**Background**

We are a specialist maker of small industrial robots, selling through automation dealers to firms that assemble electronics and watches. They place small parts by hand because our arms are too large for their benches. We need a compact four-axis SCARA arm for table-top pick and place, supplied with a twin vacuum cup tool. Our trade is precision machining. We expect to build 300 a year.

**Goals**

- Reach 220 mm; payload 1 kg.
- Shoulder ±120°, elbow ±140°, lift 100 mm, roll ±360°.
- Top speeds: 590°/s at shoulder and elbow, 700 mm/s in lift, 1700°/s in roll.
- One full-speed transfer and return every 5 s with 1 kg.
- Press down with 45 N.
- Repeat a position within 0.02 mm.
- The cups lift parts of 20 g each on 0.8 bar of vacuum.
- Works cost below €5,000 without the controller.

**Constraints**

- At most 120 mm wide and 160 mm long on the bench, cable entries included, and 520 mm high.
- At most 6.5 kg without the controller cables, so that one person can place it.
- Bench bolts: four M6, 92 x 68 mm apart.
- Tools fit a 10 mm h7 shaft end, 15 mm long.
- Our existing controller has four 200 V three-phase servo drives, resolver inputs and 24 V inputs and outputs.
- The load must not fall when power is cut.
- If a fault drives the shoulder or elbow past its range at full speed with 1 kg, the arm must stay undamaged.
- No gear grease may drip on the work.
- Protective earthing to IEC 60204-1.
- A dealer must be able to change the arm's wiring without soldering.
- The tooling budget covers one expensive tool; small tools and drilling jigs are acceptable. Two fitters assemble every arm by hand.

## Design

**What the arm has to move**

I split the reach almost evenly, 111 mm and 109 mm, so that the arm folds well: at 140° of elbow the tool axis comes in to 75 mm from the shoulder.

The shoulder has the hardest work. I estimate the outer arm with its drives at 3.15 kg, centred 167 mm out when the arm is straight. With payload and tool the inertia is about 1.08 × 0.22² + 3.15 × 0.167² + 0.03 for the arm's own spread, the link and the rotor: 0.17 kg m². A peak of 16 N m gives 94 rad/s², so 590°/s (10.3 rad/s) takes 0.11 s. Four such ramps in 5 s make an effective torque of 16 × √0.088 = 4.7 N m. While the shoulder accelerates, the elbow needs about 6 N m to keep the arm straight.

**Drives without slack**

A planetary gearbox with 3 arcminutes of backlash would lose 0.19 mm at 220 mm. Belts from motors in the base would lighten the arm, but they stretch, and the fitters would have to tension them. I use strain wave units at shoulder, elbow and roll, each in line with its motor. Their crossed roller bearings also carry the arm, whose weight tilts the shoulder with about 8 N m.

- Shoulder: size 14, 50:1, 50 W. 0.16 N m × 50 × 0.7 = 5.6 N m, rated at 5.5, peak 16. The motor turns at 4,920 rpm.
- Elbow: size 11, 50:1, 30 W. 0.095 × 50 × 0.7 = 3.3 N m, peak 8.3.
- Roll: hollow size 11, 30:1, 30 W. Rated 2 N m, peak 4.5; 1700°/s means 8,500 rpm.

The elbow and roll gears have the same housing, which helps the cost.

Housed servo motors would save labour, but only 46 mm is free between the arm plate and the cut-down link, and the roll motor must be hollow. So I buy stators, magnets and resolvers and house them myself. X, Y and Z share flange, end bell and cap. The frames are sawn from one 40 mm extrusion, 23 or 33 mm long. The shafts are turned C45 with ground journals.

**Lift and roll on one shaft**

A roll motor on the lifting carriage would need a cable that moves up to 100 mm with every pick, and the lift would carry its weight. Instead the motor and gear stay on the arm plate. They turn a ball spline nut, and the hollow 10 mm spline shaft slides through both.

The lift is a ball screw beside the shaft. With 12 mm lead, 700 mm/s is 3,500 rpm, and 0.095 N m gives 0.095 × 2π / 0.012 × 0.9 = 45 N. A 20 mm lead would give only 27 N. A motor on top of the screw would raise the tower by about 40 mm and put its weight on a slender upright, so it hangs under the plate. There it passes over the folded link, which is milled down to a 7 mm floor: 3 mm of air under the cap and 1 mm under its screw heads. This motor has no length left for a brake, so a spring-applied one sits on top of the screw. Its 0.32 N m holds 168 N against about 16 N of moving weight.

The shaft stands 53 mm ahead of the screw, so 45 N makes a moment of 2.4 N m. A 9 mm rail on a channel-shaped upright shares it with the spline. The 145 mm rail holds the 40 mm block over the whole stroke. Urethane rings stand 1.0 mm beyond the top and 1.4 mm beyond the bottom.

**When the arm runs past its range**

A toughened 8 mm post at the base's front meets a tail under the link 2° past the range. It also sets the shoulder's origin. The drive's 16 N m at 30.4 mm is 526 N; 36.5 mm above the deck that bends the post with 382 MPa. A full-speed overrun carries about 9 J, too much for the post alone. Half a degree later a steel striker under the link meets a urethane buffer on a bracket behind the shoulder. I estimate 2.6 kN on the buffer and 1.0 kN on the post, which yields at 1.3 kN. At the elbow a steel peg with a urethane sleeve is meant to do the same job. The drive's 8.3 N m at 27.1 mm puts 306 N on it; the blow of a full-speed overrun on the peg and its two M4 screws must still be worked out before release. The sleeve passes the link's boss with 1.0 mm to spare.

**Structure and the one expensive tool**

The base encloses the shoulder motor, which keeps the footprint small. It is a slice of hollow aluminium extrusion, 75 mm wide and 105 mm high with 6 mm walls. It holds about 200 cm³ of metal; in steel it would add 1.0 kg and break the mass limit. Link, arm plate, bearing block, upright, head and carriage are milled from 6061 bar. At 300 a year this needs only vices and jigs, and the shaft lines of the plate are bored in one set-up. Even the link's 12 x 21 mm rib alone would see only about 9 MPa from the arm's weight. In an overrun the stops load the link with up to 2.6 kN × 52 mm + 1.0 kN × 30 mm = 165 N m; the 5 x 46 mm floor over the striker alone then sees about 94 MPa of 6061's 240 in bending. The blow also twists the link, because the striker hangs below it and the outer arm's mass lies above it; that stress must still be worked out and added before release.

The cups stand 60 mm above the base's underside at the top of the stroke, so on the bare bench the last 40 mm of the lift would be lost. The base therefore stands on a 40 mm riser, a frame milled from the same bar to the foot's outline of 105 x 88 mm. It closes the base's open floor all round and weighs 0.37 kg. The bench bolts pass through it and are 40 mm longer.

Panels and cable brackets are laser-cut sheet, bent where needed. The expensive tool goes to the outer arm's cover. Its round nose and tall tower can't be folded from sheet cheaply, while 2 mm ABS with 0.5° of draft gives it in one shot. The harness slot is milled afterwards, which keeps the mould simple.

**Wiring, grease and earth**

Leading the cables through the joints would need hollow gears at shoulder and elbow too. An 11 mm harness looping overhead is cheaper and open to service. Every lead ends in a plug or socket, and the earth core in screwed lugs. The box lid, the support's shelf and the cover have 12 mm slots, so the harness goes in complete with its glands. In the base, three differently keyed sockets prevent wrong mating.

Lip seals close the gear outputs. Another seal inside the roll gear keeps its grease off the spline shaft. An M4 terminal outside the base takes the installer's earth wire, and one core of the harness carries earth on to the arm plate.

**Assembly and service**

The motors are built first. The shoulder motor enters the base from below and its gear from above. Then come the post, connector bracket, lid with the harness, buffer bracket and cable box. The outer arm is built on its plate: gears, lift and roll motors, screw with its block, then upright and carriage. The upright is shimmed to the spline. The ball nut is tightened at the bottom of the stroke and the screw's head at the top, so no guide fights another. The elbow motor goes on after that, because it covers the upright's screws. Link, harness support, cover and tool follow, and the riser goes under the base last. For service, the cover lifts off past the harness, and the cable box comes off to the rear with its plugs mated.

**Check against the brief**

- Reach and ranges: met, 111 + 109 = 220 mm, but for the limit at the end.
- Payload and cycle: to be tested; the sum gives 4.7 of 5.5 N m at the shoulder, without friction.
- Speeds: to be tested. Roll needs the full 8,500 rpm that its motor allows, and has only about 0.6 N m left there, so heavy tools take longer to reach 1700°/s.
- Pressing 45 N: met at the shaft for short presses, with 135 N at the motor's peak. The rated 45 N leaves out the drag of seal and preload; the carriage's weight helps, but a lasting press is to be tested. It needs a rigid tool, not the soft cups.
- Repeatability: to be tested.
- Cups: met for lifting; their grip at full acceleration is to be tested. The smaller holds 18 mm² × 0.08 N/mm² = 1.4 N against 0.2 N. They are not meant for the 1 kg payload.
- Bench space: met for the arm, 105 x 143 mm with glands and screw heads; a place for the reservoir within 120 x 160 mm is still to be found.
- Height: met, 471 mm over the top screws, 511 mm with the riser.
- Mass: estimated at 6.0 kg with the riser, which leaves 6.5 − 6.0 = 0.5 kg for the reservoir; to be weighed with both.
- Power cut: met for the lift by its brake, not yet for the cups; a part on the cups stays up only while the customer's vacuum lasts. Shoulder and elbow have none, and can be turned by hand. Before release the cups need a vacuum reservoir, still missing from the model below, with valves that hold the part without current; measured leakage and a holding time, which the buyer must name, set its size.
- Overrun: the blow on the elbow's peg and the link's twist are still to be worked out, then all stops tested; not met where the folded arm strikes the base first.
- Grease: gear seals fitted, to be tested. The spline shaft itself carries a film and needs wiping.
- Earthing: path provided; conformity to be tested.
- Wiring: met, with plugs, sockets and screwed lugs; the controller cables change together with their box.
- Bolt pattern and tool shaft: met, four 7 mm holes 92 x 68 mm apart and a 10 mm h7 end, 15 mm long.
- Controller: four 200 V motors with resolvers, a 24 V sensor and a 24 V brake match its kinds of connection; the resolvers' 7 V at 10 kHz must be compared with its data.
- Cost: not costed; parts prices and fitters' hours at 300 a year must be summed against the €5,000 before release. The shared gear housing and motor pieces, sheet brackets, overhead harness and single mould serve it.
- Tooling: met, with one mould; the rest is two extrusion dies and drilling jigs.

One limit remains. Folded, the shaft and tool can reach the base, so the controller must keep them out. A fault can still drive them into it before any stop is met; would the buyer take an elbow range cut from ±140° to somewhat under ±90° to prevent that? The tool reaches 52 mm from its shaft and the rear glands 103 mm from the shoulder, 155 mm together, and at 90° the shaft stands √(111² + 109²) = 156 mm out. The arm can't be released until its stops keep the two apart; the model below still has the elbow stops for ±140°.

design.py (build123d, millimetres) builds the pieces and their assembly, and ends with product, the parts list, where each made piece names the folder of its shop programs. Its other words: bodies: what moves as one, the first standing still; joins: how the copies of a body hold; joints: a tree, each at 0 in the pose drawn; couples: gears, screws, belts and cables; cables: drawn only; order: each copy with the way it comes from, and how far; show: about six seconds of the product at work; stands: false if it is held, hung or bolted down; mounted: what a wall, door or bench holds; carries: the load of its use; yearly: how many are made in a year; spec: the ratings, loads, sizes and flows of such a product; drives: what moves each axis; tools: tool points with their payload; unit: two parts of one bought reducer or screw. Part 1 of 4:

FILE: design.py
"""Four-axis table-top SCARA robot, 220 mm reach, 1 kg payload, with a twin vacuum cup tool."""
import math
from itertools import pairwise

from build123d import *


def polar(radius, *angles, x=0.0, y=0.0):
    return [(x + radius * math.cos(math.radians(a)), y + radius * math.sin(math.radians(a))) for a in angles]


def corners(dx, dy, x=0.0, y=0.0):
    return [(x - dx, y - dy), (x + dx, y - dy), (x + dx, y + dy), (x - dx, y + dy)]


# ---------------------------------------------------------------- axes and pose
INNER_REACH, OUTER_REACH = 111, 109
X_RANGE, Y_RANGE, Z_STROKE, R_RANGE = 120, 140, 100, 360
X_POSE, Y_POSE, R_POSE = -90, 139, -155
STOP_MARGIN = 2  # degrees from the end of the X and Y ranges to their stops
X_RATIO, Y_RATIO, R_RATIO, SCREW_LEAD = 50, 50, 30, 12

# ---------------------------------------------------------------- shop standards
PITCH = {2: 0.4, 2.5: 0.45, 3: 0.5, 4: 0.7, 5: 0.8, 6: 1}
TAP_DRILL = {2: 1.6, 2.5: 2.05, 3: 2.5, 4: 3.3, 5: 4.2, 6: 5}
CLEAR = {2: 2.4, 2.5: 2.9, 3: 3.4, 4: 4.5, 5: 5.5, 6: 6.6}
COUNTERBORE = {2.5: 5, 3: 6, 4: 8, 6: 11}
CAP_HEAD = {2: (3.8, 1.5), 2.5: (4.5, 2), 3: (5.5, 2.5), 4: (7, 3), 5: (8.5, 4), 6: (10, 5)}  # ISO 4762: head, key
LEAD_IN, PLAY, DOWEL_D, DOWEL_PRESS_D, CLINCH_D = 0.3, 0.02, 3, 2.98, 4.2
SHEET_T, BEND_R = 1.5, 1.5
BEND_OUT = SHEET_T + BEND_R
TICK_W, TICK_DEPTH = 1, 0.3  # the marks of the start pose

# ---------------------------------------------------------------- base
BASE_W, BASE_H, BASE_FRONT, BASE_REAR = 75, 105, -38, 50
FOOT_W, FOOT_T, FOOT_HOLE_D, FOOT_HOLE_EDGE, FOOTPRINT_L = 105, 8, 7, 0.75, 112
FOOT_HOLES = corners(46, 34, y=(BASE_FRONT + BASE_REAR) / 2)  # M6 bench bolts, 92 x 68
BASE_WALL, DECK_T, RAW_DECK_T, MOTOR_SEAT_D, BASE_INNER_R = 6, 11, 11.5, 54, 4
BASE_WINDOW, BASE_WINDOW_R = 56, 6  # the X motor goes in from below
RISER_H = 40  # lets the cups reach the bench at the bottom of the stroke
PANEL_HOLES = corners(33.5, 48.5, y=BASE_H / 2)
PANEL_GAP, END_TAP_DEPTH = 0.2, 7
POST_D, POST_HOLE_D, POST_Y = 8, 8.1, -32
POST_TOP, POST_THREAD, POST_THREAD_L, POST_RELIEF, POST_SLOT = 146, 5, 7.5, (3.8, 1.5), (1.5, 2)  # it passes the deck and is screwed into the floor
X_SLEEVE_D, X_SLEEVE_H = 20, 9
BOX_W, BOX_REAR, LID_FRONT, LID_TOP = 54, BASE_FRONT - SHEET_T + FOOTPRINT_L, 27.5, BASE_H + SHEET_T  # the cable box comes off; its lid stays on the deck with the harness
BASE_GLAND_Y, GLAND_NOTCH_R = 55, 16.5  # an M20 lock nut of up to 27 across flats turns in the deck's notch
POWER_GLANDS, SIGNAL_GLAND = [(-12.5, 19), (12.5, 19)], (0, 46)
BIG_GLAND, SMALL_GLAND, GLAND_GAP, GLAND_THREAD_L = 20, 16, 0.5, 9
GLAND_NUTS = {BIG_GLAND: (26, 6), SMALL_GLAND: (22, 5)}  # polyamide lock nuts: across flats, height
GROUND_AT, GROUND_TOOTHED_T = ((BASE_FRONT + BASE_REAR) / 2, 25), 0.5  # y and z of the M4 protective earth terminal, outside on the right wall, midway between the bench bolts
JUNCTION_W, JUNCTION_H, JUNCTION_Y, JUNCTION_FOOT, JUNCTION_STEM, JUNCTION_STEM_Z = 52, 62, 39, 13, 36, 54
JUNCTION_SCREWS, JUNCTION_SINK, BASE_EARTH = [(-10, 32), (10, 32)], 3.5, (-20.5, 99.5)
# no plug fits another's socket: the power pair has a shape of its own, and the signal pairs have their keys on opposite sides
PANEL_A, PANEL_B, PANEL_POWER = dict(w=18, t=6, key=-5, at=(-13, 62)), dict(w=18, t=6, key=5, at=(13, 62)), dict(w=15, t=9, key=0, at=(0, 19))
PANELS, PANEL_BACK, PANEL_FLOOR, PANEL_MOUTH, PANEL_END = (PANEL_A, PANEL_B, PANEL_POWER), -4, -2, 3.5, 6.5
HARNESS_SLOT = 12  # lets the finished harness, glands and all, into the cable box's lid, the support's shelf and the cover
HARNESS_D, SIGNAL_D, POWER_D, TWIN_PITCH = 11, 6, 8, 6.5
POLE_PITCH, CORE_D, SLEEVE_L, PLUG_ENTRY = 7.5, 1.8, 12, 5.5
SHELL_T, SHELL_SCREWS, LUG_T, TOOTHED_T, WASHER_T = 12.7, [(24, -11), (24, 11)], 0.8, 0.4, 0.8

# ---------------------------------------------------------------- 40 mm servo motors
MOTOR_SQ, MOTOR_CORNER_R, FLANGE_CORNER_R, GROOVE_R = 40, 6, 4, 4
MOTOR_PCD, PILOT_D, PILOT_H, FLANGE_T = 46, 30, 4, 4  # the usual 40 mm servo flange
MOTOR_MOUNTS, MOTOR_TIES = polar(MOTOR_PCD / 2, 45, 225), polar(MOTOR_PCD / 2, 135, 315)
SHORT_FRAME, LONG_FRAME, BELL_T, CAP_D, CAP_H, CAP_EDGE_R = 23, 33, 4, 38.5, 12, 1.5
TIE_SINK, CAP_BOLT_R, SOCKET_TURN = 2.7, 15.6, -12  # the cap is turned so that the resolver's lead passes the motor socket
BELL_SCREWS, CAP_SCREWS = polar(CAP_BOLT_R, 0, 180), polar(CAP_BOLT_R, -SOCKET_TURN, 180 - SOCKET_TURN)
STATOR_D, STATOR_BORE, FRAME_NECK_D, SPIGOT_H = 35, 20, 34, 1.5
COIL_R, COIL_SIZE, COIL_H, COIL_GAP = 13, (4, 7), 3, 2  # the 200 V coils keep 2 from flange and bell and 1.6 from the frame
FRAME_NECK_L = SPIGOT_H + COIL_GAP + COIL_H
MAGNET_D, CAP_FLOOR, REGISTER_H, WAVE_T = 19.2, 1.5, 1.5, 0.5
RESOLVER_D, RESOLVER_H, RESOLVER_ROTOR_D, BELL_BOSS_D = 26, 6, 17, 28.5
ROTOR_RELIEF, RESOLVER_KEY, TAIL_SHORT = (18, 0.5), (4, 2), 0.3
RESOLVER_Z = SPIGOT_H - 7  # under the rear bearing, its wave washer and a lip
NOTCH_X, NOTCH_W, KEY_L, KEY_TOP, EARTH_X = -5.5, 7, 2, 18.4, 9.5  # the frame's notch takes the stator's key and lets its phases out
NOTCH_L = FRAME_NECK_L + KEY_L
SOCKET_NECK, SOCKET_H, PLUG_STAND, PLUG_GRIP, SOCKET_WALL = 8, 9, 3.5, 0.02, 1.1
MOTOR_PLUG, RESOLVER_PLUG = dict(w=9, t=4.5, back=-5, floor=-1.5, mouth=5, end=9), dict(w=8, t=3.5, back=-SOCKET_H / 2, floor=-2.5, mouth=1.5, end=3.5)
SENSOR_PLUG = dict(w=6, t=2.5, back=-3, floor=-1, mouth=3, end=5.5)
BRAKE_PLUG, PLUG_Y = dict(SENSOR_PLUG, w=4.5), MOTOR_SQ / 2 + PLUG_STAND
MOTOR_NECK, RESOLVER_NECK = (NOTCH_W - 2 * PLAY, 1.4, NOTCH_L - 2 * PLAY), (SOCKET_NECK - 2 * PLAY, 2.4, SOCKET_H - 2 * PLAY)
FACE_RING_D, RING_GROOVE_W, RING_GROOVE_H = 33, 1.5, 0.75  # O-ring 32 x 1
BEARING_W, MOTOR_BORE, FLAT = 5, 11, 0.5
SOLID = dict(journal=8, seat=16, seal=15, abutment=13, shoulder=10, core=14, tail=6, nose=6, play=0.01, lip=13)  # bearings 688
HOLLOW = dict(journal=15, seat=24, seal=21, abutment=20, shoulder=16.5, core=16.5, tail=13.5, nose=14, play=0.04, lip=21)  # bearings 6802
JOURNAL_FIT, SEAL_H = 0.006, 3  # journals k5; they, the nose and the seal track are ground
NOSE_FROM, NOSE_TO, END_TAP, MAGNET_STOP_D = 8, 17.7, 7, 18
TRACK_D, TRACK_TO = 12.9, 26.5  # the hollow shaft runs on through the gear's cup into a 13 mm lip seal
TRACK_TIP_D, TRACK_TAPER = 11.6, 20  # its tip is smaller than the seal's free lip, which a taper of so many degrees opens
SEAL_GAP, SEAL_GROOVE, SEAL_GROOVES_Z = 0.1, (0.6, 0.8), (0.6, 1.8)  # the hollow motor stands above its gear, so its nose has a gap seal that doesn't rub
GAP_SEAL_D, GAP_SEAL_BORE = HOLLOW["seal"] - 2 * PLAY, HOLLOW["journal"] + 2 * SEAL_GAP

# ---------------------------------------------------------------- strain wave units with crossed roller bearings
GEAR_14 = dict(teeth=35.6, body=51, length=32, flange=9.5, spigot=38, race=41, face=33.5, seal=42, pcd=25.5, screw=4, pilot=15, pilot_h=14, ring=40)
GEAR_11 = dict(teeth=28, body=40, length=28, flange=6.5, spigot=30, race=31, face=26.5, seal=34, pcd=20.5, screw=3, pilot=12, pilot_h=4, ring=33)
GEAR_HOLLOW = dict(GEAR_11, pilot=14, pilot_h=3)
CUP_SEAL_D, CUP_SEAL_Z, CUP_HUB_D = 19, 12, 23
GEAR_SPIGOT_H, GEAR_SQ, GEAR_EAR_D, GEAR_PCD, GEAR_GAP = 3, 53, 62, 54, 0.6
X_GEAR_HOLES = polar(31.5, 45, 135, 225, 315)
GEAR_HOLES = polar(GEAR_PCD / 2, 30, 150, 210, 330)
SIX, DOWEL_ANGLE, LIP_SQUEEZE = range(0, 360, 60), 90, 0.9

# ---------------------------------------------------------------- inner link
STOP_PLATE_T, STOP_HUB_R, STOP_TAIL_R, STOP_TAIL_X = 10, 19, 34.5, -27.5
STOP_FLANK = X_RANGE + STOP_MARGIN + math.degrees(math.asin(X_SLEEVE_D / 2 / -POST_Y))
Y_STOP_X, Y_SLEEVE_D, Y_SLEEVE_H = 28, 14, 13
Y_STOP_FLANK = Y_RANGE + STOP_MARGIN + math.degrees(math.asin(Y_SLEEVE_D / 2 / Y_STOP_X))  # the link's stop faces point at the elbow's axis
LINK_Z = BASE_H + GEAR_14["length"] + STOP_PLATE_T
LINK_H, LINK_FLOOR, ELBOW_R = 25, 7, 20
SHOULDER_R, LINK_RIB_H, BAY_R, BOSS_END, RIB_W, Y_STOP_FACE = 26, 21, 5, 79, 12, (20.5, 34)
BOSS_ROUND_FROM, BOSS_ROUND_TO = 60, 120  # degrees about the elbow: the boss is cut round as far as the bay's wall, so that the Y stop's sleeve passes it
BAY_RUN_OUT, BAY_EDGE = polar(ELBOW_R, BOSS_ROUND_FROM, BOSS_ROUND_TO, x=INNER_REACH)
LINK_BAY = [BAY_EDGE, *(polar(r, Y_STOP_FLANK, x=INNER_REACH)[0] for r in Y_STOP_FACE), (74, RIB_W / 2), (30, RIB_W / 2), (-4, 40), (123, 40), BAY_RUN_OUT]  # the Z motor and the Y stop swing into it
SHOULDER_SINK, ELBOW_SINK, DOWEL_DEPTH = 6, 4.5, 5
TAIL_TICK, RIB_TICK = (-STOP_TAIL_R - 1, -SHOULDER_R - 2), (57, 68)  # from and to along the link

# ---------------------------------------------------------------- X overrun buffers
# The post is the X origin and bears the drive's torque. An overrun at full speed with 1 kg (8.9 J) is taken by a striker under the link and a buffer
# behind the shoulder: it ends after about 7 degrees, with 2.6 kN on the buffer and 1.0 kN on the post, which yields at 1.3 kN
BUFFER_R, BUFFER_Z, BUFFER_D, BUFFER_L, BUFFER_STUD, BUFFER_LAG = 52, 136, 16, 16, 5, 0.5  # the striker meets it this many degrees after the tail meets the post
STRIKER_SQ, STRIKER_H, STRIKER_R, STRIKER_SEAT, STRIKER_PLAY, STRIKER_SINK = 16, 22, 2.5, 2, 0.05, 6.5  # it stands in a pocket of the link
STRIKER_Z, BUFFER_ANGLE = LINK_Z + STRIKER_SEAT - STRIKER_H, X_RANGE + STOP_MARGIN + BUFFER_LAG - 90
ANVIL_FACE, ANVIL_T, ANVIL_SPAN, ANVIL_H, ANVIL_FOOT_T, ANVIL_THROAT_R = STRIKER_SQ / 2 + BUFFER_L, 8, (38, 61), 39, 18, 12  # the bracket's two walls
ANVIL_SCREWS, ANVIL_DOWELS, ANVIL_DOWEL = [(-21, 34.5), (21, 34.5)], [(-31.5, 34.5), (31.5, 34.5)], (6, 16, 7)  # dowel: diameter, length, depth in the deck

# ---------------------------------------------------------------- outer arm, x from the elbow
PLATE_Z = LINK_Z + LINK_H + GEAR_11["length"]
PLATE_EDGE, PLATE_T, ARM_W, ARM_REAR, NOSE_X, REAR_R = 9, DECK_T, 57, -48.5, 121.5, 8
DECK_Z, SEAT_Z = PLATE_Z + PLATE_T, PLATE_Z + PLATE_EDGE
SCREW_X, STEP_Z, TOP_Z, TOWER_X, TOP_FRONT, SLOPE_Z, COVER_EDGE_R = 56, 312, 467, 18, 126, 260, 1
DRAFT = 0.5  # the cover's sides lean in so that it leaves its mould
COVER_T, COVER_GAP, INSERT_D, INSERT_H, BOSS_D, BOSS_H = 2, 0.35, 4, 4, 7, 5
GLAND_X, COVER_GLAND_D = -26, 28.5
STEP_HOLES = corners(13, 13, x=GLAND_X)
ACCESS_X, ACCESS_L, ACCESS_W = 46, 50, 43
ACCESS_HOLES = corners(20, 17, x=ACCESS_X)
ACCESS_WINDOW, SPACER_HOLES, INSERT_HOLES = (28, 26), ACCESS_HOLES[::3], ACCESS_HOLES[1:3]  # the rear screws hold the cover on the screw head's spacers
GATE_X, GATE_WELL_D, GATE_WELL_H, GATE_PAD_D = ACCESS_X + (ACCESS_WINDOW[0] + ACCESS_L) / 4, 8, 0.8, 10  # the gate is sunk under the access plate; a pad inside keeps the wall
LEAD_SLOT, LEAD_SLOT_Y = (17, 5.7), 23.65
Y_NECK_D, Y_NECK_L, Y_PEG_D, Y_STOP_L, Y_ROOT_R = 12, 20.5, 8, 34.5, 0.5
Y_FOOT_T, Y_FOOT_R, Y_FOOT_ANGLE, Y_PIN_D, Y_PIN_L = 4, (20.5, 35), 38, 4.45, 4  # the foot lies under two of the gear's screws, its pin in the hole between them
SENSOR_X, SENSOR_Z, SENSOR_L = OUTER_REACH + GEAR_PCD / 2, 188.5, 33
PLATE_MARK_D, PLATE_MARK_X = 3, ARM_REAR - 1  # a notch in the plate's rear edge, over the link's tick when the arm is straight
SENSOR_GAP, SENSOR_SOCKET_X, ARM_EARTH = 0.5, 117, (19, 22.5)
SUPPORT_REAR, SUPPORT_W, SUPPORT_SHELF, SUPPORT_FOOT, SUPPORT_FOOT_W = -45, 36, -8, -29, 49
SUPPORT_SCREWS = [(-34, -21), (-34, 21)]
BRACKET_X, BRACKET_W, BRACKET_FRONT, BRACKET_LOW, WING_TOP, WING_Y = -51.5, 34, -35, 248, 287, -51
WING_SLOT, WING_SLOT_AT, WING_KEY = (5.5, 20), (-44.5, 266), (2, 5)
TIE_HOLES, TIE_HOLE_D = [(-46.5, -4.5), (-46.5, 4.5)], 2.5

# ---------------------------------------------------------------- Z drive
BLOCK_L, BLOCK_W, BLOCK_H, BLOCK_SLOT, BLOCK_SLOT_H, BLOCK_SINK = 50, 32, 43, 22, 27, 5
BLOCK_SCREWS, BLOCK_DOWELS = corners(19, 8), [(-19, 0), (19, 0)]
DOWEL_SLOT = (4, DOWEL_D + PLAY)  # the rear dowel places the block; the front one stands in a slot and only keeps it from turning
THRUST_BORE, THRUST_D, THRUST_W, THRUST_LIP_D, LOCK_NUT_H = 8, 22, 7, 18, 6.5  # bearings 708
THRUST_NIP = 0.6  # even a pair that is 0.5 under its width stands proud of its seat, so that the retainer clamps it
THRUST_DEPTH = 2 * THRUST_W - THRUST_NIP
JOURNAL_L, LOCK_RELIEF_D, LOCK_RELIEF_L = 12, 6.4, 1.5  # journal and relief end under the ring, so the lock nut has 2 mm of travel to spare
LOCK_THREAD_FROM = JOURNAL_L + LOCK_RELIEF_L
RETAINER_SQ, RETAINER_T, RETAINER_HOLES, RETAINER_TAP = 31, 3, corners(11, 11), 7.5  # it stands on the outer rings alone, so its screws are drawn crosswise to 0.25 N m and locked
RETAINER_NOTCHES = [*BLOCK_SCREWS, *((y, x) for x, y in BLOCK_SCREWS)]  # the heads of the block's screws pass the retainer whichever way it lies
UPRIGHT_T, UPRIGHT_W, UPRIGHT_H, RAIL_GROOVE, UPRIGHT_SINK, UPRIGHT_TAP = 8, 40, 221, 0.5, 4, 9
CHANNEL_W, CHANNEL_H, UPRIGHT_SCREWS = 33, 8.5, (11, 24, 37)  # a channel that straddles the block; screws by height above the plate
SHIM_T, SHIM_W, SHIM_H = 0.5, 30, BLOCK_H  # picked from 0.3 to 0.7 so that the carriage lines up with the spline
RAIL_W, RAIL_T, RAIL_L, RAIL_FROM, RAIL_PITCH, RAIL_END = 9, 6.5, 145, 75, 20, 12.5  # 9 mm miniature rail
RAIL_HOLES = [RAIL_FROM + RAIL_END + k * RAIL_PITCH for k in range(7)]
SLIDER_W, SLIDER_L, SLIDER_H, SLIDER_AT, SLIDER_HOLES, SLIDER_TAP = 20, 40, 10, 36.5, corners(7.5, 8), 3.5
UPRIGHT_X, HEAD_Z = SCREW_X - BLOCK_L / 2 - SHIM_T, DECK_Z + UPRIGHT_H
HEAD_T, HEAD_R, HEAD_SEAT_D, HEAD_SEAT_H, HEAD_HOLE_D, HEAD_PITCH, HEAD_TAP = 10, UPRIGHT_W / 2, 13, 5.5, 10, 9, 12  # bearing 686
HEAD_BOLT_X = UPRIGHT_X - UPRIGHT_T / 2 - SCREW_X
HEAD_SCREWS = [(HEAD_BOLT_X, -HEAD_PITCH), (HEAD_BOLT_X, HEAD_PITCH)]
HEAD_SPACERS, SPACER_L, SPACER_FLATS, SPACER_STUD = [(x - SCREW_X, y) for x, y in SPACER_HOLES], TOP_Z - BOSS_H - HEAD_Z - HEAD_T, 6, 6
LEAD_D, BRAKE_LEAD_D, SENSOR_LEAD_D, EARTH_D = 2.8, 2, 1.8, 1.6
CLIP_L, CLIP_PITCH, SINGLE_STAND = 8, 6, 2.5
R_LEADS_Z, Z_LEADS_Z, BRAKE_LEAD_X = 225, 244, UPRIGHT_X - UPRIGHT_T / 2
SENSOR_LEAD_Z = R_LEADS_Z + CLIP_PITCH
TRIPLE_CLIPS_AT, SINGLE_CLIPS_AT = [(31, -1, R_LEADS_Z), (31, 1, Z_LEADS_Z), (101, -1, R_LEADS_Z)], (330, 400)
BRAKE_D, BRAKE_H, BRAKE_HOLES, BRAKE_FLAT, BRAKE_SOCKET_Z = 39, 14, polar(16.5, 0, 120, 240), 19, 10.2
CARRIAGE_Z, CARRIAGE_T, CARRIAGE_W, CARRIAGE_NOSE_W, CARRIAGE_R = 372, 20, 40, 32, 5
CARRIAGE_REAR, SPLINE_X = UPRIGHT_X - RAIL_GROOVE + SLIDER_H - SCREW_X, OUTER_REACH - SCREW_X
TAB_T, TAB_TOP, CHEEK_T, CHEEK_END, CHEEK_R = 3, 49, 3.5, 2, 5.5  # two cheeks carry the tool's moment into the slider
CARRIAGE_WINDOW, CARRIAGE_SINK, NUT_FLOAT = (18, 20), 4.5, 0.6  # the ball nut finds its own place in its bore
BALL_SCREW_D, BALL_NUT_D, BALL_NUT_FLANGE, BALL_NUT_T, BALL_NUT_HOLES = 10, 22, 38, 5, polar(15, 60, 120, 240, 300)
COUPLING_D, COUPLING_L, COUPLING_Z, COUPLING_SCREW = 19, 20, 210.5, (6, 3.5, 3.5)
LOW_DAMPER, TOP_DAMPER = (24, 13, 8), (18, 11, 3)  # outside, bore, height

# ---------------------------------------------------------------- roll axis and tool
DISC_D, DISC_T, DISC_Z, DISC_BOSS_D = 62, 9.5, 161.5, 30
DISC_H = PLATE_Z - GEAR_11["length"] - DISC_Z
NUT_FLANGE_D, NUT_FLANGE_T, NUT_RECESS, NUT_HOLES, DISC_SINK = 42, 4, 1.5, polar(16, 45, 135, 225, 315), 4.8
DOG_HEAD = (7, 2.8)  # ISO 4017 M4: its solid head is the origin sensor's target
DOG, DOG_Z, DISC_PILOT_H = polar(GEAR_PCD / 2, 15), SENSOR_Z - SENSOR_GAP - DOG_HEAD[1], GEAR_HOLLOW["pilot_h"] + 0.5
SHAFT_D, SHAFT_BORE, SHAFT_Z, SHAFT_GRIP, SPLINE_NUT_D, SPLINE_NUT_Z = 10, 4, 98, 15, 20, 131
COLLAR_D, COLLAR_H, COLLAR_Z, COLLAR_SLIT, COLLAR_TURN, COLLAR_SCREW_X, COLLAR_SEAT = 25, 10.5, 116.5, 1, 61, 8.3, 4
TOOL_W, TOOL_H, TOOL_ARM_H, TOOL_END, CUP_X, TOOL_SET_Z = 18, 40, 15.5, 51, (17.5, 45), (29, 36)
TOOL_Z = SHAFT_Z + SHAFT_GRIP - TOOL_H
FITTING_H, RING_H, ELBOW_RISE, ELBOW_TURN = 11.5, 3.5, 20, (12, 33)
CUP_NECK = 3.6  # stretched over the 4 mm stem


# ================================================================ features
def face_at(z, down=False):
    """The plane of a face that looks up or down, with x and y as in the piece."""
    return lambda spots: [Plane((x, y, z), z_dir=(0, 0, -1 if down else 1)) for x, y in spots]


def turned(profile, mode=Mode.ADD):
    """Revolves (radius, z) corners about Z."""
    with BuildSketch(Plane.XZ) as section:
        Polygon(*profile, align=None)
    revolve(section.sketch, Axis.Z, mode=mode)


def disc(d, z0, z1, mode=Mode.ADD, at=((0, 0),)):
    with Locations(*[(x, y, (z0 + z1) / 2) for x, y in at]):
        Cylinder(d / 2, abs(z1 - z0), mode=mode)


def slab(x0, x1, y0, y1, z0, z1, mode=Mode.ADD):
    with Locations(((x0 + x1) / 2, (y0 + y1) / 2, (z0 + z1) / 2)):
        Box(abs(x1 - x0), abs(y1 - y0), abs(z1 - z0), mode=mode)


def raised(sketch, z0, z1, mode=Mode.ADD):
    extrude(Plane.XY.offset(z0) * sketch, z1 - z0, dir=(0, 0, 1), mode=mode)


def holes(planes, d, depth, lead=0.0):
    """Holes that go into the planes, with a lead-in chamfer."""
    with Locations(*planes):
        Cylinder(d / 2, depth, align=(Align.CENTER, Align.CENTER, Align.MAX), mode=Mode.SUBTRACT)
        if lead:
            Cone(d / 2, d / 2 + lead, lead, align=(Align.CENTER, Align.CENTER, Align.MAX), mode=Mode.SUBTRACT)


def core_depth(size, depth):
    """How deep the tap drill goes under a blind thread."""
    return depth + 3 * PITCH[size]


def tapped(planes, size, depth):
    holes(planes, size, depth)
    holes(planes, TAP_DRILL[size], core_depth(size, depth))


def folded(plane, points):
    """The section of bent sheet, along the middle of its thickness."""
    with BuildSketch(plane) as section:
        with BuildLine():
            FilletPolyline(*points, radius=BEND_R + SHEET_T / 2)
        trace(line_width=SHEET_T)
    return section.sketch


def hexagon(flats, z0, z1, mode=Mode.ADD):
    with BuildSketch() as section:
        RegularPolygon(flats / 2, 6, major_radius=False)
    raised(section.sketch, z0, z1, mode)


def make_ring(d, bore, h):
    with BuildPart() as ring:
        disc(d, 0, h)
        disc(bore, 0, h, Mode.SUBTRACT)
    return ring.part


def keyed_bore(d, flat, z0, z1):
    """A bore for a shaft whose flat lies this far from the axis, toward +x."""
    with BuildSketch() as bore:
        Circle(d / 2)
        with Locations((flat + d / 2, 0)):
            Rectangle(d, d, mode=Mode.SUBTRACT)
    raised(bore.sketch, z0, z1, Mode.SUBTRACT)


def make_keyed_ring(d, shaft, h):
    with BuildPart() as ring:
        disc(d, 0, h)
        keyed_bore(shaft + 2 * PLAY, shaft / 2 - FLAT + PLAY, 0, h)
    return ring.part


def rounded(length, width, radius, x=0.0, y=0.0):
    with BuildSketch() as outline:
        with Locations((x, y)):
            RectangleRounded(length, width, radius)
    return outline.sketch


def tick(start, end, top):
    """An engraved mark between two points of a face that looks up."""
    with BuildSketch() as mark:
        SlotCenterPoint((Vector(start) + Vector(end)) / 2, end, TICK_W)
    raised(mark.sketch, top - TICK_DEPTH, top, Mode.SUBTRACT)


AXIS = [(0, 0)]


# ================================================================ base
def base_section():
    with BuildSketch() as section:
        Rectangle(BASE_W, BASE_H, align=(Align.CENTER, Align.MIN))
        Rectangle(FOOT_W, FOOT_T, align=(Align.CENTER, Align.MIN))
        with Locations((0, (FOOT_T + BASE_H - RAW_DECK_T) / 2)):
            RectangleRounded(BASE_W - 2 * BASE_WALL, BASE_H - RAW_DECK_T - FOOT_T, BASE_INNER_R, mode=Mode.SUBTRACT)
    return section.sketch


def make_base():
    top, under = face_at(BASE_H), face_at(0, down=True)
    with BuildPart() as base:
        extrude(Plane.XZ.offset(-BASE_REAR) * base_section(), BASE_REAR - BASE_FRONT, dir=(0, -1, 0))
        disc(MOTOR_SEAT_D, BASE_H - RAW_DECK_T, BASE_H - DECK_T, Mode.SUBTRACT)
        holes(top(AXIS), PILOT_D, DECK_T)
        holes(top(AXIS), GEAR_14["spigot"], GEAR_SPIGOT_H + 1, LEAD_IN)
        holes(top(X_GEAR_HOLES), CLEAR[5], RAW_DECK_T)
        holes(top(MOTOR_MOUNTS), 4, DECK_T)
        holes(top([(0, POST_Y)]), POST_HOLE_D, RAW_DECK_T, LEAD_IN)
        holes(under([(0, POST_Y)]), POST_THREAD, FOOT_T)
        holes(top([(0, BASE_GLAND_Y)]), 2 * GLAND_NOTCH_R, RAW_DECK_T)
        holes(top(ANVIL_SCREWS), 6, RAW_DECK_T)
        holes(top(ANVIL_DOWELS), ANVIL_DOWEL[0] - PLAY, ANVIL_DOWEL[2] + 1)
        holes([Plane((BASE_W / 2, *GROUND_AT), z_dir=(1, 0, 0))], 4, BASE_WALL)
        holes(face_at(FOOT_T)(FOOT_HOLES), FOOT_HOLE_D, FOOT_T, FOOT_HOLE_EDGE)
        raised(rounded(BASE_WINDOW, BASE_WINDOW, BASE_WINDOW_R), 0, FOOT_T, Mode.SUBTRACT)
        holes(under(JUNCTION_SCREWS), CLEAR[3], FOOT_T)
        holes(under(JUNCTION_SCREWS), COUNTERBORE[3], JUNCTION_SINK)
        for y, way, spots in ((BASE_FRONT, -1, PANEL_HOLES), (BASE_REAR, 1, [*PANEL_HOLES, BASE_EARTH])):
            tapped([Plane((x, y, z), z_dir=(0, way, 0)) for x, z in spots], 3, END_TAP_DEPTH)
    return base.part


def make_riser():  # the bench bolts pass through it
    with BuildPart() as riser:
        slab(-FOOT_W / 2, FOOT_W / 2, BASE_FRONT, BASE_REAR, 0, RISER_H)
        raised(rounded(BASE_W, BASE_REAR - BASE_FRONT - 2 * BASE_WALL, BASE_WINDOW_R, y=(BASE_FRONT + BASE_REAR) / 2), 0, RISER_H, Mode.SUBTRACT)
        holes(face_at(RISER_H)(FOOT_HOLES), FOOT_HOLE_D, RISER_H)
    return riser.part


def make_stop_post():  # z = 0 is the shoulder that stands on the base's floor
    r, top, thread, (neck, neck_l) = POST_D / 2, POST_TOP - FOOT_T, POST_THREAD / 2, POST_RELIEF
    with BuildPart() as post:
        turned([(0, -POST_THREAD_L), (thread - 2 * LEAD_IN, -POST_THREAD_L), (thread, 2 * LEAD_IN - POST_THREAD_L), (thread, -neck_l), (neck / 2, -neck_l), (neck / 2, 0),
                (r - LEAD_IN, 0), (r, LEAD_IN), (r, top - LEAD_IN), (r - LEAD_IN, top), (0, top)])
        slab(-r, r, -POST_SLOT[0] / 2, POST_SLOT[0] / 2, top - POST_SLOT[1], top, Mode.SUBTRACT)  # for a screwdriver
    return post.part


def panel_outline():
    with BuildSketch() as outline:
        with Locations((0, BASE_H / 2)):
            RectangleRounded(BASE_W, BASE_H - 2 * PANEL_GAP, 1)
        with Locations(*PANEL_HOLES):
            Circle(CLEAR[3] / 2, mode=Mode.SUBTRACT)
    return outline.sketch


def make_front_panel():
    with BuildPart() as panel:
        extrude(panel_outline(), SHEET_T)
    return panel.part


def make_cable_box():
    half, side, back = SHEET_T / 2, BOX_W / 2, BOX_REAR
    with BuildPart() as box:
        hat = [(BASE_W / 2, BASE_REAR + half), (side - half, BASE_REAR + half), (side - half, back - half)]
        extrude(folded(Plane.XY.offset(PANEL_GAP), hat + [(-x, y) for x, y in hat[::-1]]), BASE_H - 2 * PANEL_GAP, dir=(0, 0, 1))
        rear = lambda spots, y: [Plane((x, y, z), z_dir=(0, 1, 0)) for x, z in spots]
        holes(rear(POWER_GLANDS, back), SMALL_GLAND + GLAND_GAP, SHEET_T)
        holes(rear([SIGNAL_GLAND], back), BIG_GLAND + GLAND_GAP, SHEET_T)
        holes(rear(PANEL_HOLES, BASE_REAR + SHEET_T), CLEAR[3], SHEET_T)
    return box.part


def lid_outline():
    side = [(BASE_W / 2, LID_FRONT), (BASE_W / 2, BASE_REAR + SHEET_T), (BOX_W / 2, BASE_REAR + SHEET_T), (BOX_W / 2, BOX_REAR)]
    with BuildSketch() as outline:
        Polygon(*side, *[(-x, y) for x, y in side[::-1]], align=None)
        fillet(outline.vertices(), BEND_R)
        with Locations((0, BASE_GLAND_Y)):
            Circle((BIG_GLAND + GLAND_GAP) / 2, mode=Mode.SUBTRACT)
            Rectangle(HARNESS_SLOT, BOX_W, align=(Align.CENTER, Align.MAX), mode=Mode.SUBTRACT)
        with Locations(*ANVIL_SCREWS):
            Circle(CLEAR[6] / 2, mode=Mode.SUBTRACT)
        with Locations(*ANVIL_DOWELS):
            Circle(ANVIL_DOWEL[0] / 2 + PANEL_GAP, mode=Mode.SUBTRACT)
    return outline.sketch


def make_box_lid():  # clamped on the deck by the buffer bracket
    with BuildPart() as lid:
        extrude(lid_outline(), SHEET_T)
    return lid.part


def beside_link(along, across, side=1):
    """A point of the plan, measured from the link's axis as the striker meets the right or the left buffer."""
    x, y = polar(across, BUFFER_ANGLE + 90, x=along * math.cos(math.radians(BUFFER_ANGLE)), y=along * math.sin(math.radians(BUFFER_ANGLE)))[0]
    return side * x, y


ANVIL_BACK = ANVIL_FACE + ANVIL_T
ANVIL_THROAT = ANVIL_BACK / math.cos(math.radians(BUFFER_ANGLE))
ANVIL_TICK = (0, LID_FRONT + 2), (0, ANVIL_THROAT + 3)
BUFFER_SEATS = [Plane((*beside_link(BUFFER_R, ANVIL_FACE, side), BUFFER_Z - LID_TOP), z_dir=(*beside_link(0, -1, side), 0)) for side in (1, -1)]


def anvil_outline():
    """A bar across the deck, whose throat passes round the harness gland."""
    side = [(BASE_W / 2, LID_FRONT), beside_link(ANVIL_SPAN[1], ANVIL_FACE), beside_link(ANVIL_SPAN[1], ANVIL_BACK)]
    with BuildSketch() as outline:
        Polygon(*side, (0, ANVIL_THROAT), *[(-x, y) for x, y in side[::-1]], align=None)
        fillet([v for v in outline.vertices() if abs(v.Y - LID_FRONT) < PLAY], BEND_R)
        fillet([v for v in outline.vertices() if abs(v.X) < PLAY], ANVIL_THROAT_R)
    return outline.sketch


def anvil_walls():
    with BuildSketch() as walls:
        Polygon(*(beside_link(*corner) for corner in corners((ANVIL_SPAN[1] - ANVIL_SPAN[0]) / 2, ANVIL_T / 2, sum(ANVIL_SPAN) / 2, ANVIL_FACE + ANVIL_T / 2)), align=None)
        mirror(about=Plane.YZ)
    return walls.sketch


def make_buffer_bracket():
    top = face_at(ANVIL_FOOT_T)
    with BuildPart() as bracket:
        raised(anvil_outline(), 0, ANVIL_FOOT_T)
        raised(anvil_walls(), ANVIL_FOOT_T, ANVIL_H)
        holes(top(ANVIL_SCREWS), CLEAR[6], ANVIL_FOOT_T)
        holes(face_at(0, down=True)(ANVIL_DOWELS), ANVIL_DOWEL[0], ANVIL_FOOT_T, LEAD_IN)
        holes(BUFFER_SEATS, BUFFER_STUD, ANVIL_T)
        tick(*ANVIL_TICK, ANVIL_FOOT_T)
    return bracket.part


def make_x_buffer():  # urethane, bonded on a steel stud
    with BuildPart() as buffer:
        disc(BUFFER_D, 0, BUFFER_L)
        fillet(buffer.edges().group_by(Axis.Z)[-1], 1)
        disc(BUFFER_STUD, -ANVIL_T, 0)
    return buffer.part


def panel_window(panel):
    return panel["w"] + 2, panel["t"] + 2


def make_connector_bracket():  # the X motor's leads pass beside its stem
    half, top = SHEET_T / 2, FOOT_T + JUNCTION_H
    with BuildPart() as bracket:
        extrude(folded(Plane.YZ, [(JUNCTION_Y - JUNCTION_FOOT, FOOT_T + half), (JUNCTION_Y + half, FOOT_T + half), (JUNCTION_Y + half, top)]), JUNCTION_STEM / 2, both=True)
        slab(-JUNCTION_W / 2, JUNCTION_W / 2, JUNCTION_Y, JUNCTION_Y + SHEET_T, JUNCTION_STEM_Z, top)
        for panel in PANELS:
            (x, z), (w, h) = panel["at"], panel_window(panel)
            slab(x - w / 2, x + w / 2, JUNCTION_Y, JUNCTION_Y + SHEET_T, z - h / 2, z + h / 2, Mode.SUBTRACT)
        holes(face_at(FOOT_T + SHEET_T)(JUNCTION_SCREWS), CLINCH_D, SHEET_T)
    return bracket.part


# ================================================================ motors: z = 0 is the face that looks toward the shaft's nose
def motor_outline(grooves):
    """The rounded square of the motor, with grooves at these corners."""
    with BuildSketch() as outline:
        RectangleRounded(MOTOR_SQ, MOTOR_SQ, MOTOR_CORNER_R)
        for x, y in grooves:
            shift = MOTOR_SQ / 2 - GROOVE_R
            with Locations((x + math.copysign(shift, x), y + math.copysign(shift, y))):
                RectangleRounded(MOTOR_SQ, MOTOR_SQ, GROOVE_R, mode=Mode.SUBTRACT)
    return outline.sketch


def spigot(d, z0, z1):
    """A locating spigot from z0 to its chamfered end at z1."""
    r, way = (d - PLAY) / 2, math.copysign(LEAD_IN, z1 - z0)
    turned([(0, z0), (r, z0), (r, z1 - way), (r - LEAD_IN, z1), (0, z1)])


def make_motor_flange(kind=SOLID):
    rear = -FLANGE_T - SPIGOT_H
    with BuildPart() as flange:
        raised(rounded(MOTOR_SQ, MOTOR_SQ, FLANGE_CORNER_R), -FLANGE_T, 0)
        spigot(PILOT_D, 0, PILOT_H)
        spigot(FRAME_NECK_D, -FLANGE_T, rear)
        holes(face_at(PILOT_H)(AXIS), kind["abutment"], PILOT_H)  # a shoulder keeps seal and bearing apart
        holes(face_at(PILOT_H)(AXIS), kind["seal"], SEAL_H, LEAD_IN)
        holes(face_at(rear, down=True)(AXIS), kind["seat"] + PLAY, -rear, LEAD_IN)  # the outer ring is bonded in, and holds the rotor both ways
        inner, outer = (FACE_RING_D - RING_GROOVE_W) / 2, (FACE_RING_D + RING_GROOVE_W) / 2
        turned([(inner, 0), (outer, 0), (outer, -RING_GROOVE_H), (inner, -RING_GROOVE_H)], Mode.SUBTRACT)
        holes(face_at(0)(MOTOR_MOUNTS), CLEAR[4], FLANGE_T)
        holes(face_at(0)(MOTOR_TIES), CLEAR[2.5], FLANGE_T)
        holes(face_at(0)(MOTOR_TIES), COUNTERBORE[2.5], TIE_SINK)
    return flange.part


def make_hollow_flange():
    return make_motor_flange(HOLLOW)


def make_short_frame(length=SHORT_FRAME):
    with BuildPart() as frame:
        raised(motor_outline(MOTOR_MOUNTS + MOTOR_TIES), -length, 0)
        holes(face_at(0)(AXIS), FRAME_NECK_D, length, LEAD_IN)
        holes(face_at(-length, down=True)(AXIS), STATOR_D, length - FRAME_NECK_L, LEAD_IN)
        slab(NOTCH_X - NOTCH_W / 2, NOTCH_X + NOTCH_W / 2, 0, MOTOR_SQ, -length, NOTCH_L - length, Mode.SUBTRACT)
        holes([Plane((EARTH_X, MOTOR_SQ / 2, NOTCH_L / 2 - length), z_dir=(0, 1, 0))], 3, END_TAP)  # earth screw
    return frame.part


def make_long_frame():
    return make_short_frame(LONG_FRAME)


def make_end_bell(kind=SOLID):
    boss = RESOLVER_Z - RESOLVER_H
    with BuildPart() as bell:
        raised(motor_outline(MOTOR_MOUNTS), -BELL_T, 0)
        spigot(STATOR_D, 0, SPIGOT_H)
        spigot(STATOR_D, -BELL_T, -BELL_T - REGISTER_H)
        disc(BELL_BOSS_D, -BELL_T, boss)
        holes(face_at(SPIGOT_H)(AXIS), kind["lip"], SPIGOT_H - boss)
        holes(face_at(SPIGOT_H)(AXIS), kind["seat"], BEARING_W + WAVE_T, LEAD_IN)
        holes(face_at(boss, down=True)(AXIS), RESOLVER_D, RESOLVER_H, LEAD_IN)
        holes(face_at(RESOLVER_Z, down=True)(AXIS), *ROTOR_RELIEF)  # the resolver's rotor runs clear of the lip
        slab(-RESOLVER_KEY[0] / 2, RESOLVER_KEY[0] / 2, 0, MOTOR_SQ, boss, boss + RESOLVER_KEY[1] + LEAD_IN, Mode.SUBTRACT)
        holes(face_at(0)(MOTOR_TIES), 2.5, BELL_T)
        holes(face_at(SPIGOT_H)(BELL_SCREWS), 2, SPIGOT_H + BELL_T + REGISTER_H)
    return bell.part


def make_hollow_end_bell():
    return make_end_bell(HOLLOW)


def make_motor_cap(bore=0):
    with BuildPart() as cap:
        disc(CAP_D, -CAP_H, 0)
        fillet(cap.edges().group_by(Axis.Z)[0], CAP_EDGE_R)
        holes(face_at(0)(AXIS), STATOR_D, CAP_H - CAP_FLOOR, LEAD_IN)
        holes(face_at(CAP_FLOOR - CAP_H)(CAP_SCREWS), CLEAR[2], CAP_FLOOR)
        slab(-SOCKET_NECK / 2, SOCKET_NECK / 2, 0, MOTOR_SQ, -SOCKET_H, 0, Mode.SUBTRACT)
        if bore:
            disc(bore, -CAP_H, 0, Mode.SUBTRACT)
    return cap.part


def make_hollow_cap():
    return make_motor_cap(MOTOR_BORE)

def shaft_steps(kind, frame):
    """Diameter, upper and lower end of each step of a motor shaft, from its nose down."""
    bell, tail, journal = -FLANGE_T - frame + SPIGOT_H, -FLANGE_T - frame + RESOLVER_Z, kind["journal"] + JOURNAL_FIT
    steps = dict(track=(TRACK_D, NOSE_TO)) if kind is HOLLOW else {}
    steps.update(nose=(kind["nose"] - kind["play"], NOSE_FROM), front=(journal, -BEARING_W), neck=(kind["shoulder"], -BEARING_W - COIL_H), collar=(MAGNET_STOP_D, -FLANGE_T - FRAME_NECK_L),
                 core=(kind["core"], bell + COIL_H), shoulder=(kind["shoulder"], bell), rear=(journal, tail), tail=(kind["tail"], tail - RESOLVER_H + TAIL_SHORT))
    tops = [TRACK_TO if kind is HOLLOW else NOSE_TO, *(low for _, low in steps.values())]
    return {name: (d, top, low) for (name, (d, low)), top in zip(steps.items(), tops)}


GROUND_STEPS = ("track", "nose", "front", "rear")


def shaft_profile(kind, frame, stock=0.0):
    """(radius, z) of a motor shaft's outside from nose to tail, chamfered wherever something is pushed on; stock stays on the ground steps."""
    points = []
    for name, (d, top, low) in shaft_steps(kind, frame).items():
        r, more = d / 2, stock * (name in GROUND_STEPS)
        if name == "track":
            points += [(TRACK_TIP_D / 2, top), (r + more, top - (r + more - TRACK_TIP_D / 2) / math.tan(math.radians(TRACK_TAPER)))]
        else:
            points += [(r - LEAD_IN, top), (r + more, top - LEAD_IN - more)] if name in ("nose", "front") else [(r + more, top)]
        points += [(r + more, low + LEAD_IN + more), (r - LEAD_IN, low)] if name in ("shoulder", "rear", "tail") else [(r + more, low)]
    return [p for k, p in enumerate(points) if k == 0 or p != points[k - 1]]


def shaft_flats(kind, frame):
    """Three flats in line clock cam, magnet and resolver alike in every motor: distance from the axis, upper and lower end."""
    steps = shaft_steps(kind, frame)
    return [(steps[first][0] / 2 - FLAT, steps[first][1], steps[last][2]) for first, last in (("nose", "nose"), ("core", "shoulder"), ("tail", "tail"))]


def make_motor_shaft(frame=SHORT_FRAME, kind=SOLID):
    outside, bore = shaft_profile(kind, frame), MOTOR_BORE / 2 if kind is HOLLOW else 0
    with BuildPart() as shaft:
        turned([(bore, outside[0][1]), *outside, (bore, outside[-1][1])])
        for x, top, low in shaft_flats(kind, frame):
            slab(x, MAGNET_D, -MAGNET_D, MAGNET_D, low, top, Mode.SUBTRACT)
        if kind is SOLID:
            tapped(face_at(NOSE_TO)(AXIS) + face_at(outside[-1][1], down=True)(AXIS), 3, END_TAP)
    return shaft.part


def make_long_shaft():
    return make_motor_shaft(LONG_FRAME)


def make_hollow_shaft():
    return make_motor_shaft(LONG_FRAME, HOLLOW)


def make_stator(frame):  # nine teeth with their coils, and a key on the core
    core = frame - 2 * FRAME_NECK_L
    with BuildPart() as stator:
        disc(STATOR_D - 2 * PLAY, -core, 0)
        slab(NOTCH_X - NOTCH_W / 2 + PLAY, NOTCH_X + NOTCH_W / 2 - PLAY, COIL_R, KEY_TOP, -core, KEY_L - LEAD_IN - core)
        disc(STATOR_BORE, -core, 0, Mode.SUBTRACT)
        with Locations((0, 0, -core / 2)), PolarLocations(COIL_R, 9, start_angle=90):
            Box(*COIL_SIZE, core + 2 * COIL_H)
    return stator.part


def make_magnet(kind, frame):
    return make_keyed_ring(MAGNET_D, kind["core"], frame - 2 * FRAME_NECK_L)


def make_resolver_stator():  # its key lies in the notch of the bell's boss
    with BuildPart() as stator:
        disc(RESOLVER_D - 2 * PLAY, -RESOLVER_H, 0)
        slab(PLAY - RESOLVER_KEY[0] / 2, RESOLVER_KEY[0] / 2 - PLAY, 0, BELL_BOSS_D / 2, -RESOLVER_H, RESOLVER_KEY[1] - RESOLVER_H)
        disc(RESOLVER_ROTOR_D + 0.6, -RESOLVER_H, 0, Mode.SUBTRACT)
        slab(-3, 3, 9, 11, -RESOLVER_H - 2, -RESOLVER_H)
    return stator.part


def make_socket(plug, neck=None):  # stands on the wall y = 0 and takes its keyed plug from +z; neck: width, depth and length of what goes into the wall
    w, low, high = plug["w"] / 2, PLUG_STAND - plug["t"] / 2, PLUG_STAND + plug["t"] / 2
    with BuildPart() as socket:
        slab(-w - 1, w + 1, 0, high + SOCKET_WALL, plug["back"], plug["mouth"])
        if neck:
            slab(-neck[0] / 2, neck[0] / 2, -neck[1], 0, -neck[2] / 2, neck[2] / 2)
        slab(-w, w, low, high, plug["floor"], plug["mouth"], Mode.SUBTRACT)
        slab(-1, 1, low, high + 0.6, plug["floor"], plug["mouth"], Mode.SUBTRACT)
    return socket.part


def make_plug(plug):
    w, t = plug["w"] / 2 + PLUG_GRIP, plug["t"] / 2 + PLUG_GRIP
    with BuildPart() as body:
        slab(-w, w, PLUG_STAND - t, PLUG_STAND + t, plug["floor"], plug["end"])
        slab(-1, 1, PLUG_STAND, PLUG_STAND + t + 0.4, plug["floor"], plug["mouth"])
    return body.part


def make_earth_tag():  # the motor socket's earth contact
    with BuildPart() as tag:
        disc(5.5, 0, LUG_T)
        slab(NOTCH_X + MOTOR_PLUG["w"] / 2 + 1 - EARTH_X, 0, -1.5, 1.5, 0, LUG_T)
        disc(3.2, 0, LUG_T, Mode.SUBTRACT)
    return tag.part


# ================================================================ strain wave units: z = 0 is the mounting face, the output looks up
def roller_section(gear, size):
    r, z = gear["race"] / 2, gear["length"] - 7.2
    return [(r - size, z), (r, z - size), (r + size, z), (r, z + size)]


def make_gear_housing(gear):
    """Circular spline and outer ring of the crossed roller bearing."""
    end, r = gear["length"] - GEAR_GAP, gear["teeth"] / 2
    with BuildPart() as housing:
        disc(gear["body"], 0, end)
        spigot(gear["spigot"], 0, -GEAR_SPIGOT_H)
        if gear is GEAR_14:
            raised(rounded(GEAR_SQ, GEAR_SQ, 1), 0, gear["flange"])
            holes(face_at(gear["flange"])(X_GEAR_HOLES), 5, gear["flange"])
        else:
            with BuildSketch():
                Circle(GEAR_EAR_D / 2)
                Rectangle(GEAR_EAR_D, gear["body"] + 0.4, mode=Mode.INTERSECT)
            extrude(amount=gear["flange"])
            holes(face_at(gear["flange"])(GEAR_HOLES + polar(GEAR_PCD / 2, 0)), CLEAR[4], gear["flange"])
        race, seal = gear["race"] / 2 + 0.1, gear["seal"] / 2
        turned([(0, -GEAR_SPIGOT_H), (r + 0.05, -GEAR_SPIGOT_H), (r + 0.05, 8), (race, 9), (race, end - 3), (seal, end - 3), (seal, end), (0, end)], Mode.SUBTRACT)
        turned(roller_section(gear, 2.4), Mode.SUBTRACT)
        inner, outer = (gear["ring"] - RING_GROOVE_W) / 2, (gear["ring"] + RING_GROOVE_W) / 2
        turned([(inner, 0), (outer, 0), (outer, RING_GROOVE_H), (inner, RING_GROOVE_H)], Mode.SUBTRACT)
    return housing.part


def make_gear_output(gear):
    """Flexspline cup, inner ring and output flange."""
    end, r, race, face = gear["length"], gear["teeth"] / 2, gear["race"] / 2 - 0.1, gear["face"] / 2
    with BuildPart() as output:
        turned([(r - 0.45, 0), (r, 0), (r, end - 11.5), (face - 3, end - 11.5), (face - 3, end - 10.5), (race, end - 10.5), (race, end - 4), (face, end - 4),
                (face, end), (0, end), (0, end - 13.5), (face - 3, end - 13.5), (face - 3, end - 12), (r - 0.45, end - 12)])
        turned(roller_section(gear, 2.47), Mode.SUBTRACT)
        spigot(gear["pilot"], end, end + gear["pilot_h"])
        holes(face_at(end)(polar(gear["pcd"] / 2, *SIX)), gear["screw"], gear["screw"] + 3)
        holes(face_at(end)(polar(gear["pcd"] / 2, DOWEL_ANGLE)), DOWEL_D, DOWEL_DEPTH)
        if gear is GEAR_HOLLOW:
            disc(CUP_HUB_D, CUP_SEAL_Z, end - 12)
            holes(face_at(CUP_SEAL_Z, down=True)(AXIS), CUP_SEAL_D, SEAL_H, LEAD_IN)
            disc(TRACK_D + 1, CUP_SEAL_Z, TRACK_TO + 1 - DECK_T, Mode.SUBTRACT)
            disc(MOTOR_BORE, 0, end + gear["pilot_h"], Mode.SUBTRACT)
    return output.part


def make_gear_rollers(gear):
    with BuildPart() as rollers:
        turned(roller_section(gear, 2.4))
    return rollers.part


def make_lip_seal(d, bore, h):
    with BuildPart() as seal:
        turned([(bore / 2, h - 0.8), (bore / 2 + 0.8, 0), (d / 2, 0), (d / 2, h), (d / 2 - 0.8, h), (d / 2 - 0.8, 0.8), (bore / 2 + 1.3, 0.8), (bore / 2 + 0.7, h), (bore / 2, h)])
    return seal.part


def make_hollow_shaft_seal():  # a labyrinth ring, bonded into the flange; grease stays in its two grooves
    width, depth = SEAL_GROOVE
    with BuildPart() as seal:
        disc(GAP_SEAL_D, 0, SEAL_H)
        disc(GAP_SEAL_BORE, 0, SEAL_H, Mode.SUBTRACT)
        for z in SEAL_GROOVES_Z:
            disc(GAP_SEAL_BORE + 2 * depth, z, z + width, Mode.SUBTRACT)
    return seal.part


def make_wave_generator(gear):  # cam with its thin ball bearing
    r, low, high = gear["teeth"] / 2 - 0.5, NOSE_FROM - DECK_T, NOSE_TO + TAIL_SHORT - DECK_T
    nose = (HOLLOW if gear is GEAR_HOLLOW else SOLID)["nose"]
    with BuildPart() as cam:
        turned([(0, low), (9, low), (9, 1), (r - 3.5, 1), (r - 3.5, 2), (r - 1, 2), (r - 1, 1), (r, 1), (r, high), (r - 1, high), (r - 1, high - 1), (r - 3.5, high - 1), (r - 3.5, high), (0, high)])
        keyed_bore(nose, nose / 2 - FLAT, low, high)
    return cam.part


# ================================================================ inner link: x from the shoulder to the elbow
SHOULDER_SCREWS, SHOULDER_DOWEL = polar(GEAR_14["pcd"] / 2, *SIX), polar(GEAR_14["pcd"] / 2, DOWEL_ANGLE)
OUTPUT_SCREWS, OUTPUT_DOWEL = polar(GEAR_11["pcd"] / 2, *SIX), polar(GEAR_11["pcd"] / 2, -DOWEL_ANGLE)


def shifted(spots, dx):
    return [(x + dx, y) for x, y in spots]


def stop_plate_outline():
    """A hub with a tail whose two flanks meet the post's sleeve."""
    with BuildSketch() as outline:
        Circle(STOP_TAIL_R)
        Polygon((0, 0), *polar(STOP_TAIL_X / math.cos(math.radians(STOP_FLANK)), STOP_FLANK, -STOP_FLANK), align=None, mode=Mode.INTERSECT)
        Circle(STOP_HUB_R)
        fillet([v for v in outline.vertices() if -STOP_HUB_R < v.X < 0], 3.5)
        fillet([v for v in outline.vertices() if abs(v.Y) > STOP_HUB_R], 1)
    return outline.sketch


def make_stop_plate():
    top = face_at(STOP_PLATE_T)
    with BuildPart() as plate:
        raised(stop_plate_outline(), 0, STOP_PLATE_T)
        holes(top(AXIS), GEAR_14["pilot"], STOP_PLATE_T, LEAD_IN)
        holes(top(SHOULDER_SCREWS), CLEAR[4], STOP_PLATE_T)
        holes(top(SHOULDER_DOWEL), DOWEL_D, STOP_PLATE_T)
        tick(*((x, 0) for x in TAIL_TICK), STOP_PLATE_T)
    return plate.part


def striker_outline(play=0.0, x=0.0):
    return rounded(STRIKER_SQ + play, STRIKER_SQ + play, STRIKER_R, x)


def make_striker():
    under = face_at(0, down=True)
    with BuildPart() as striker:
        raised(striker_outline(), 0, STRIKER_H)
        chamfer(striker.edges().group_by(Axis.Z)[-1], LEAD_IN)
        holes(under(AXIS), CLEAR[6], STRIKER_H)
        holes(under(AXIS), COUNTERBORE[6], STRIKER_SINK)
    return striker.part


def link_outline():
    lean = math.degrees(math.acos((SHOULDER_R - ELBOW_R) / INNER_REACH))
    with BuildSketch() as outline:
        Circle(SHOULDER_R)
        with Locations((INNER_REACH, 0)):
            Circle(ELBOW_R)
        Polygon(*polar(SHOULDER_R, lean, -lean), *polar(ELBOW_R, -lean, lean, x=INNER_REACH), align=None)
    return outline.sketch


def link_bays():
    with BuildSketch() as bays:
        with BuildLine():
            Polyline(*LINK_BAY[::-1])
            CenterArc((INNER_REACH, 0), ELBOW_R, BOSS_ROUND_FROM, BOSS_ROUND_TO - BOSS_ROUND_FROM)
        make_face()
        fillet(bays.vertices().sort_by(Axis.Y)[:4], BAY_R)
        mirror(about=Plane.XZ)
    return bays.sketch


def make_inner_link():
    under, elbow = face_at(0, down=True), [(INNER_REACH, 0)]
    with BuildPart() as link:
        raised(link_outline(), 0, LINK_H)
        slab(-SHOULDER_R, BOSS_END, -SHOULDER_R, SHOULDER_R, LINK_RIB_H, LINK_H, Mode.SUBTRACT)
        raised(link_bays(), LINK_FLOOR, LINK_H, Mode.SUBTRACT)
        holes(under(AXIS), GEAR_14["pilot"], LINK_H, LEAD_IN)
        holes(under(SHOULDER_SCREWS), CLEAR[4], LINK_H)
        holes(face_at(LINK_RIB_H)(SHOULDER_SCREWS), COUNTERBORE[4], SHOULDER_SINK)
        holes(under(SHOULDER_DOWEL), DOWEL_D, DOWEL_DEPTH + 1)
        holes(face_at(LINK_H)(elbow), GEAR_11["pilot"], LINK_H, LEAD_IN)
        holes(under(shifted(OUTPUT_SCREWS, INNER_REACH)), CLEAR[3], LINK_H)
        holes(under(shifted(OUTPUT_SCREWS, INNER_REACH)), COUNTERBORE[3], ELBOW_SINK)
        holes(face_at(LINK_H)(shifted(OUTPUT_DOWEL, INNER_REACH)), DOWEL_D, DOWEL_DEPTH + 1)
        raised(striker_outline(STRIKER_PLAY, BUFFER_R), 0, STRIKER_SEAT, Mode.SUBTRACT)
        holes(under([(BUFFER_R, 0)]), 6, LINK_RIB_H)
        tick(*((x, 0) for x in RIB_TICK), LINK_RIB_H)
    return link.part


# ================================================================ outer arm
PLATE_BORES = [(0, 0), (SCREW_X, 0), (OUTER_REACH, 0)]
PLATE_M4 = [*GEAR_HOLES, *shifted(GEAR_HOLES, OUTER_REACH), *shifted(BLOCK_SCREWS, SCREW_X), *(p for x, _ in PLATE_BORES for p in shifted(MOTOR_MOUNTS, x))]
PLATE_M3 = [*SUPPORT_SCREWS, ARM_EARTH]


def arm_outline(inset=0.0):
    with BuildSketch() as outline:
        with Locations((ARM_REAR + inset, 0)):
            Rectangle(NOSE_X - ARM_REAR - inset, ARM_W - 2 * inset, align=(Align.MIN, Align.CENTER))
        fillet(outline.vertices().group_by(Axis.X)[0], REAR_R - inset)
        with Locations((NOSE_X, 0)):
            Circle(ARM_W / 2 - inset)
    return outline.sketch


def lead_slot(inset=0.0):
    return rounded(*(size - 2 * inset for size in LEAD_SLOT), 1.6 - inset, SCREW_X, LEAD_SLOT_Y)
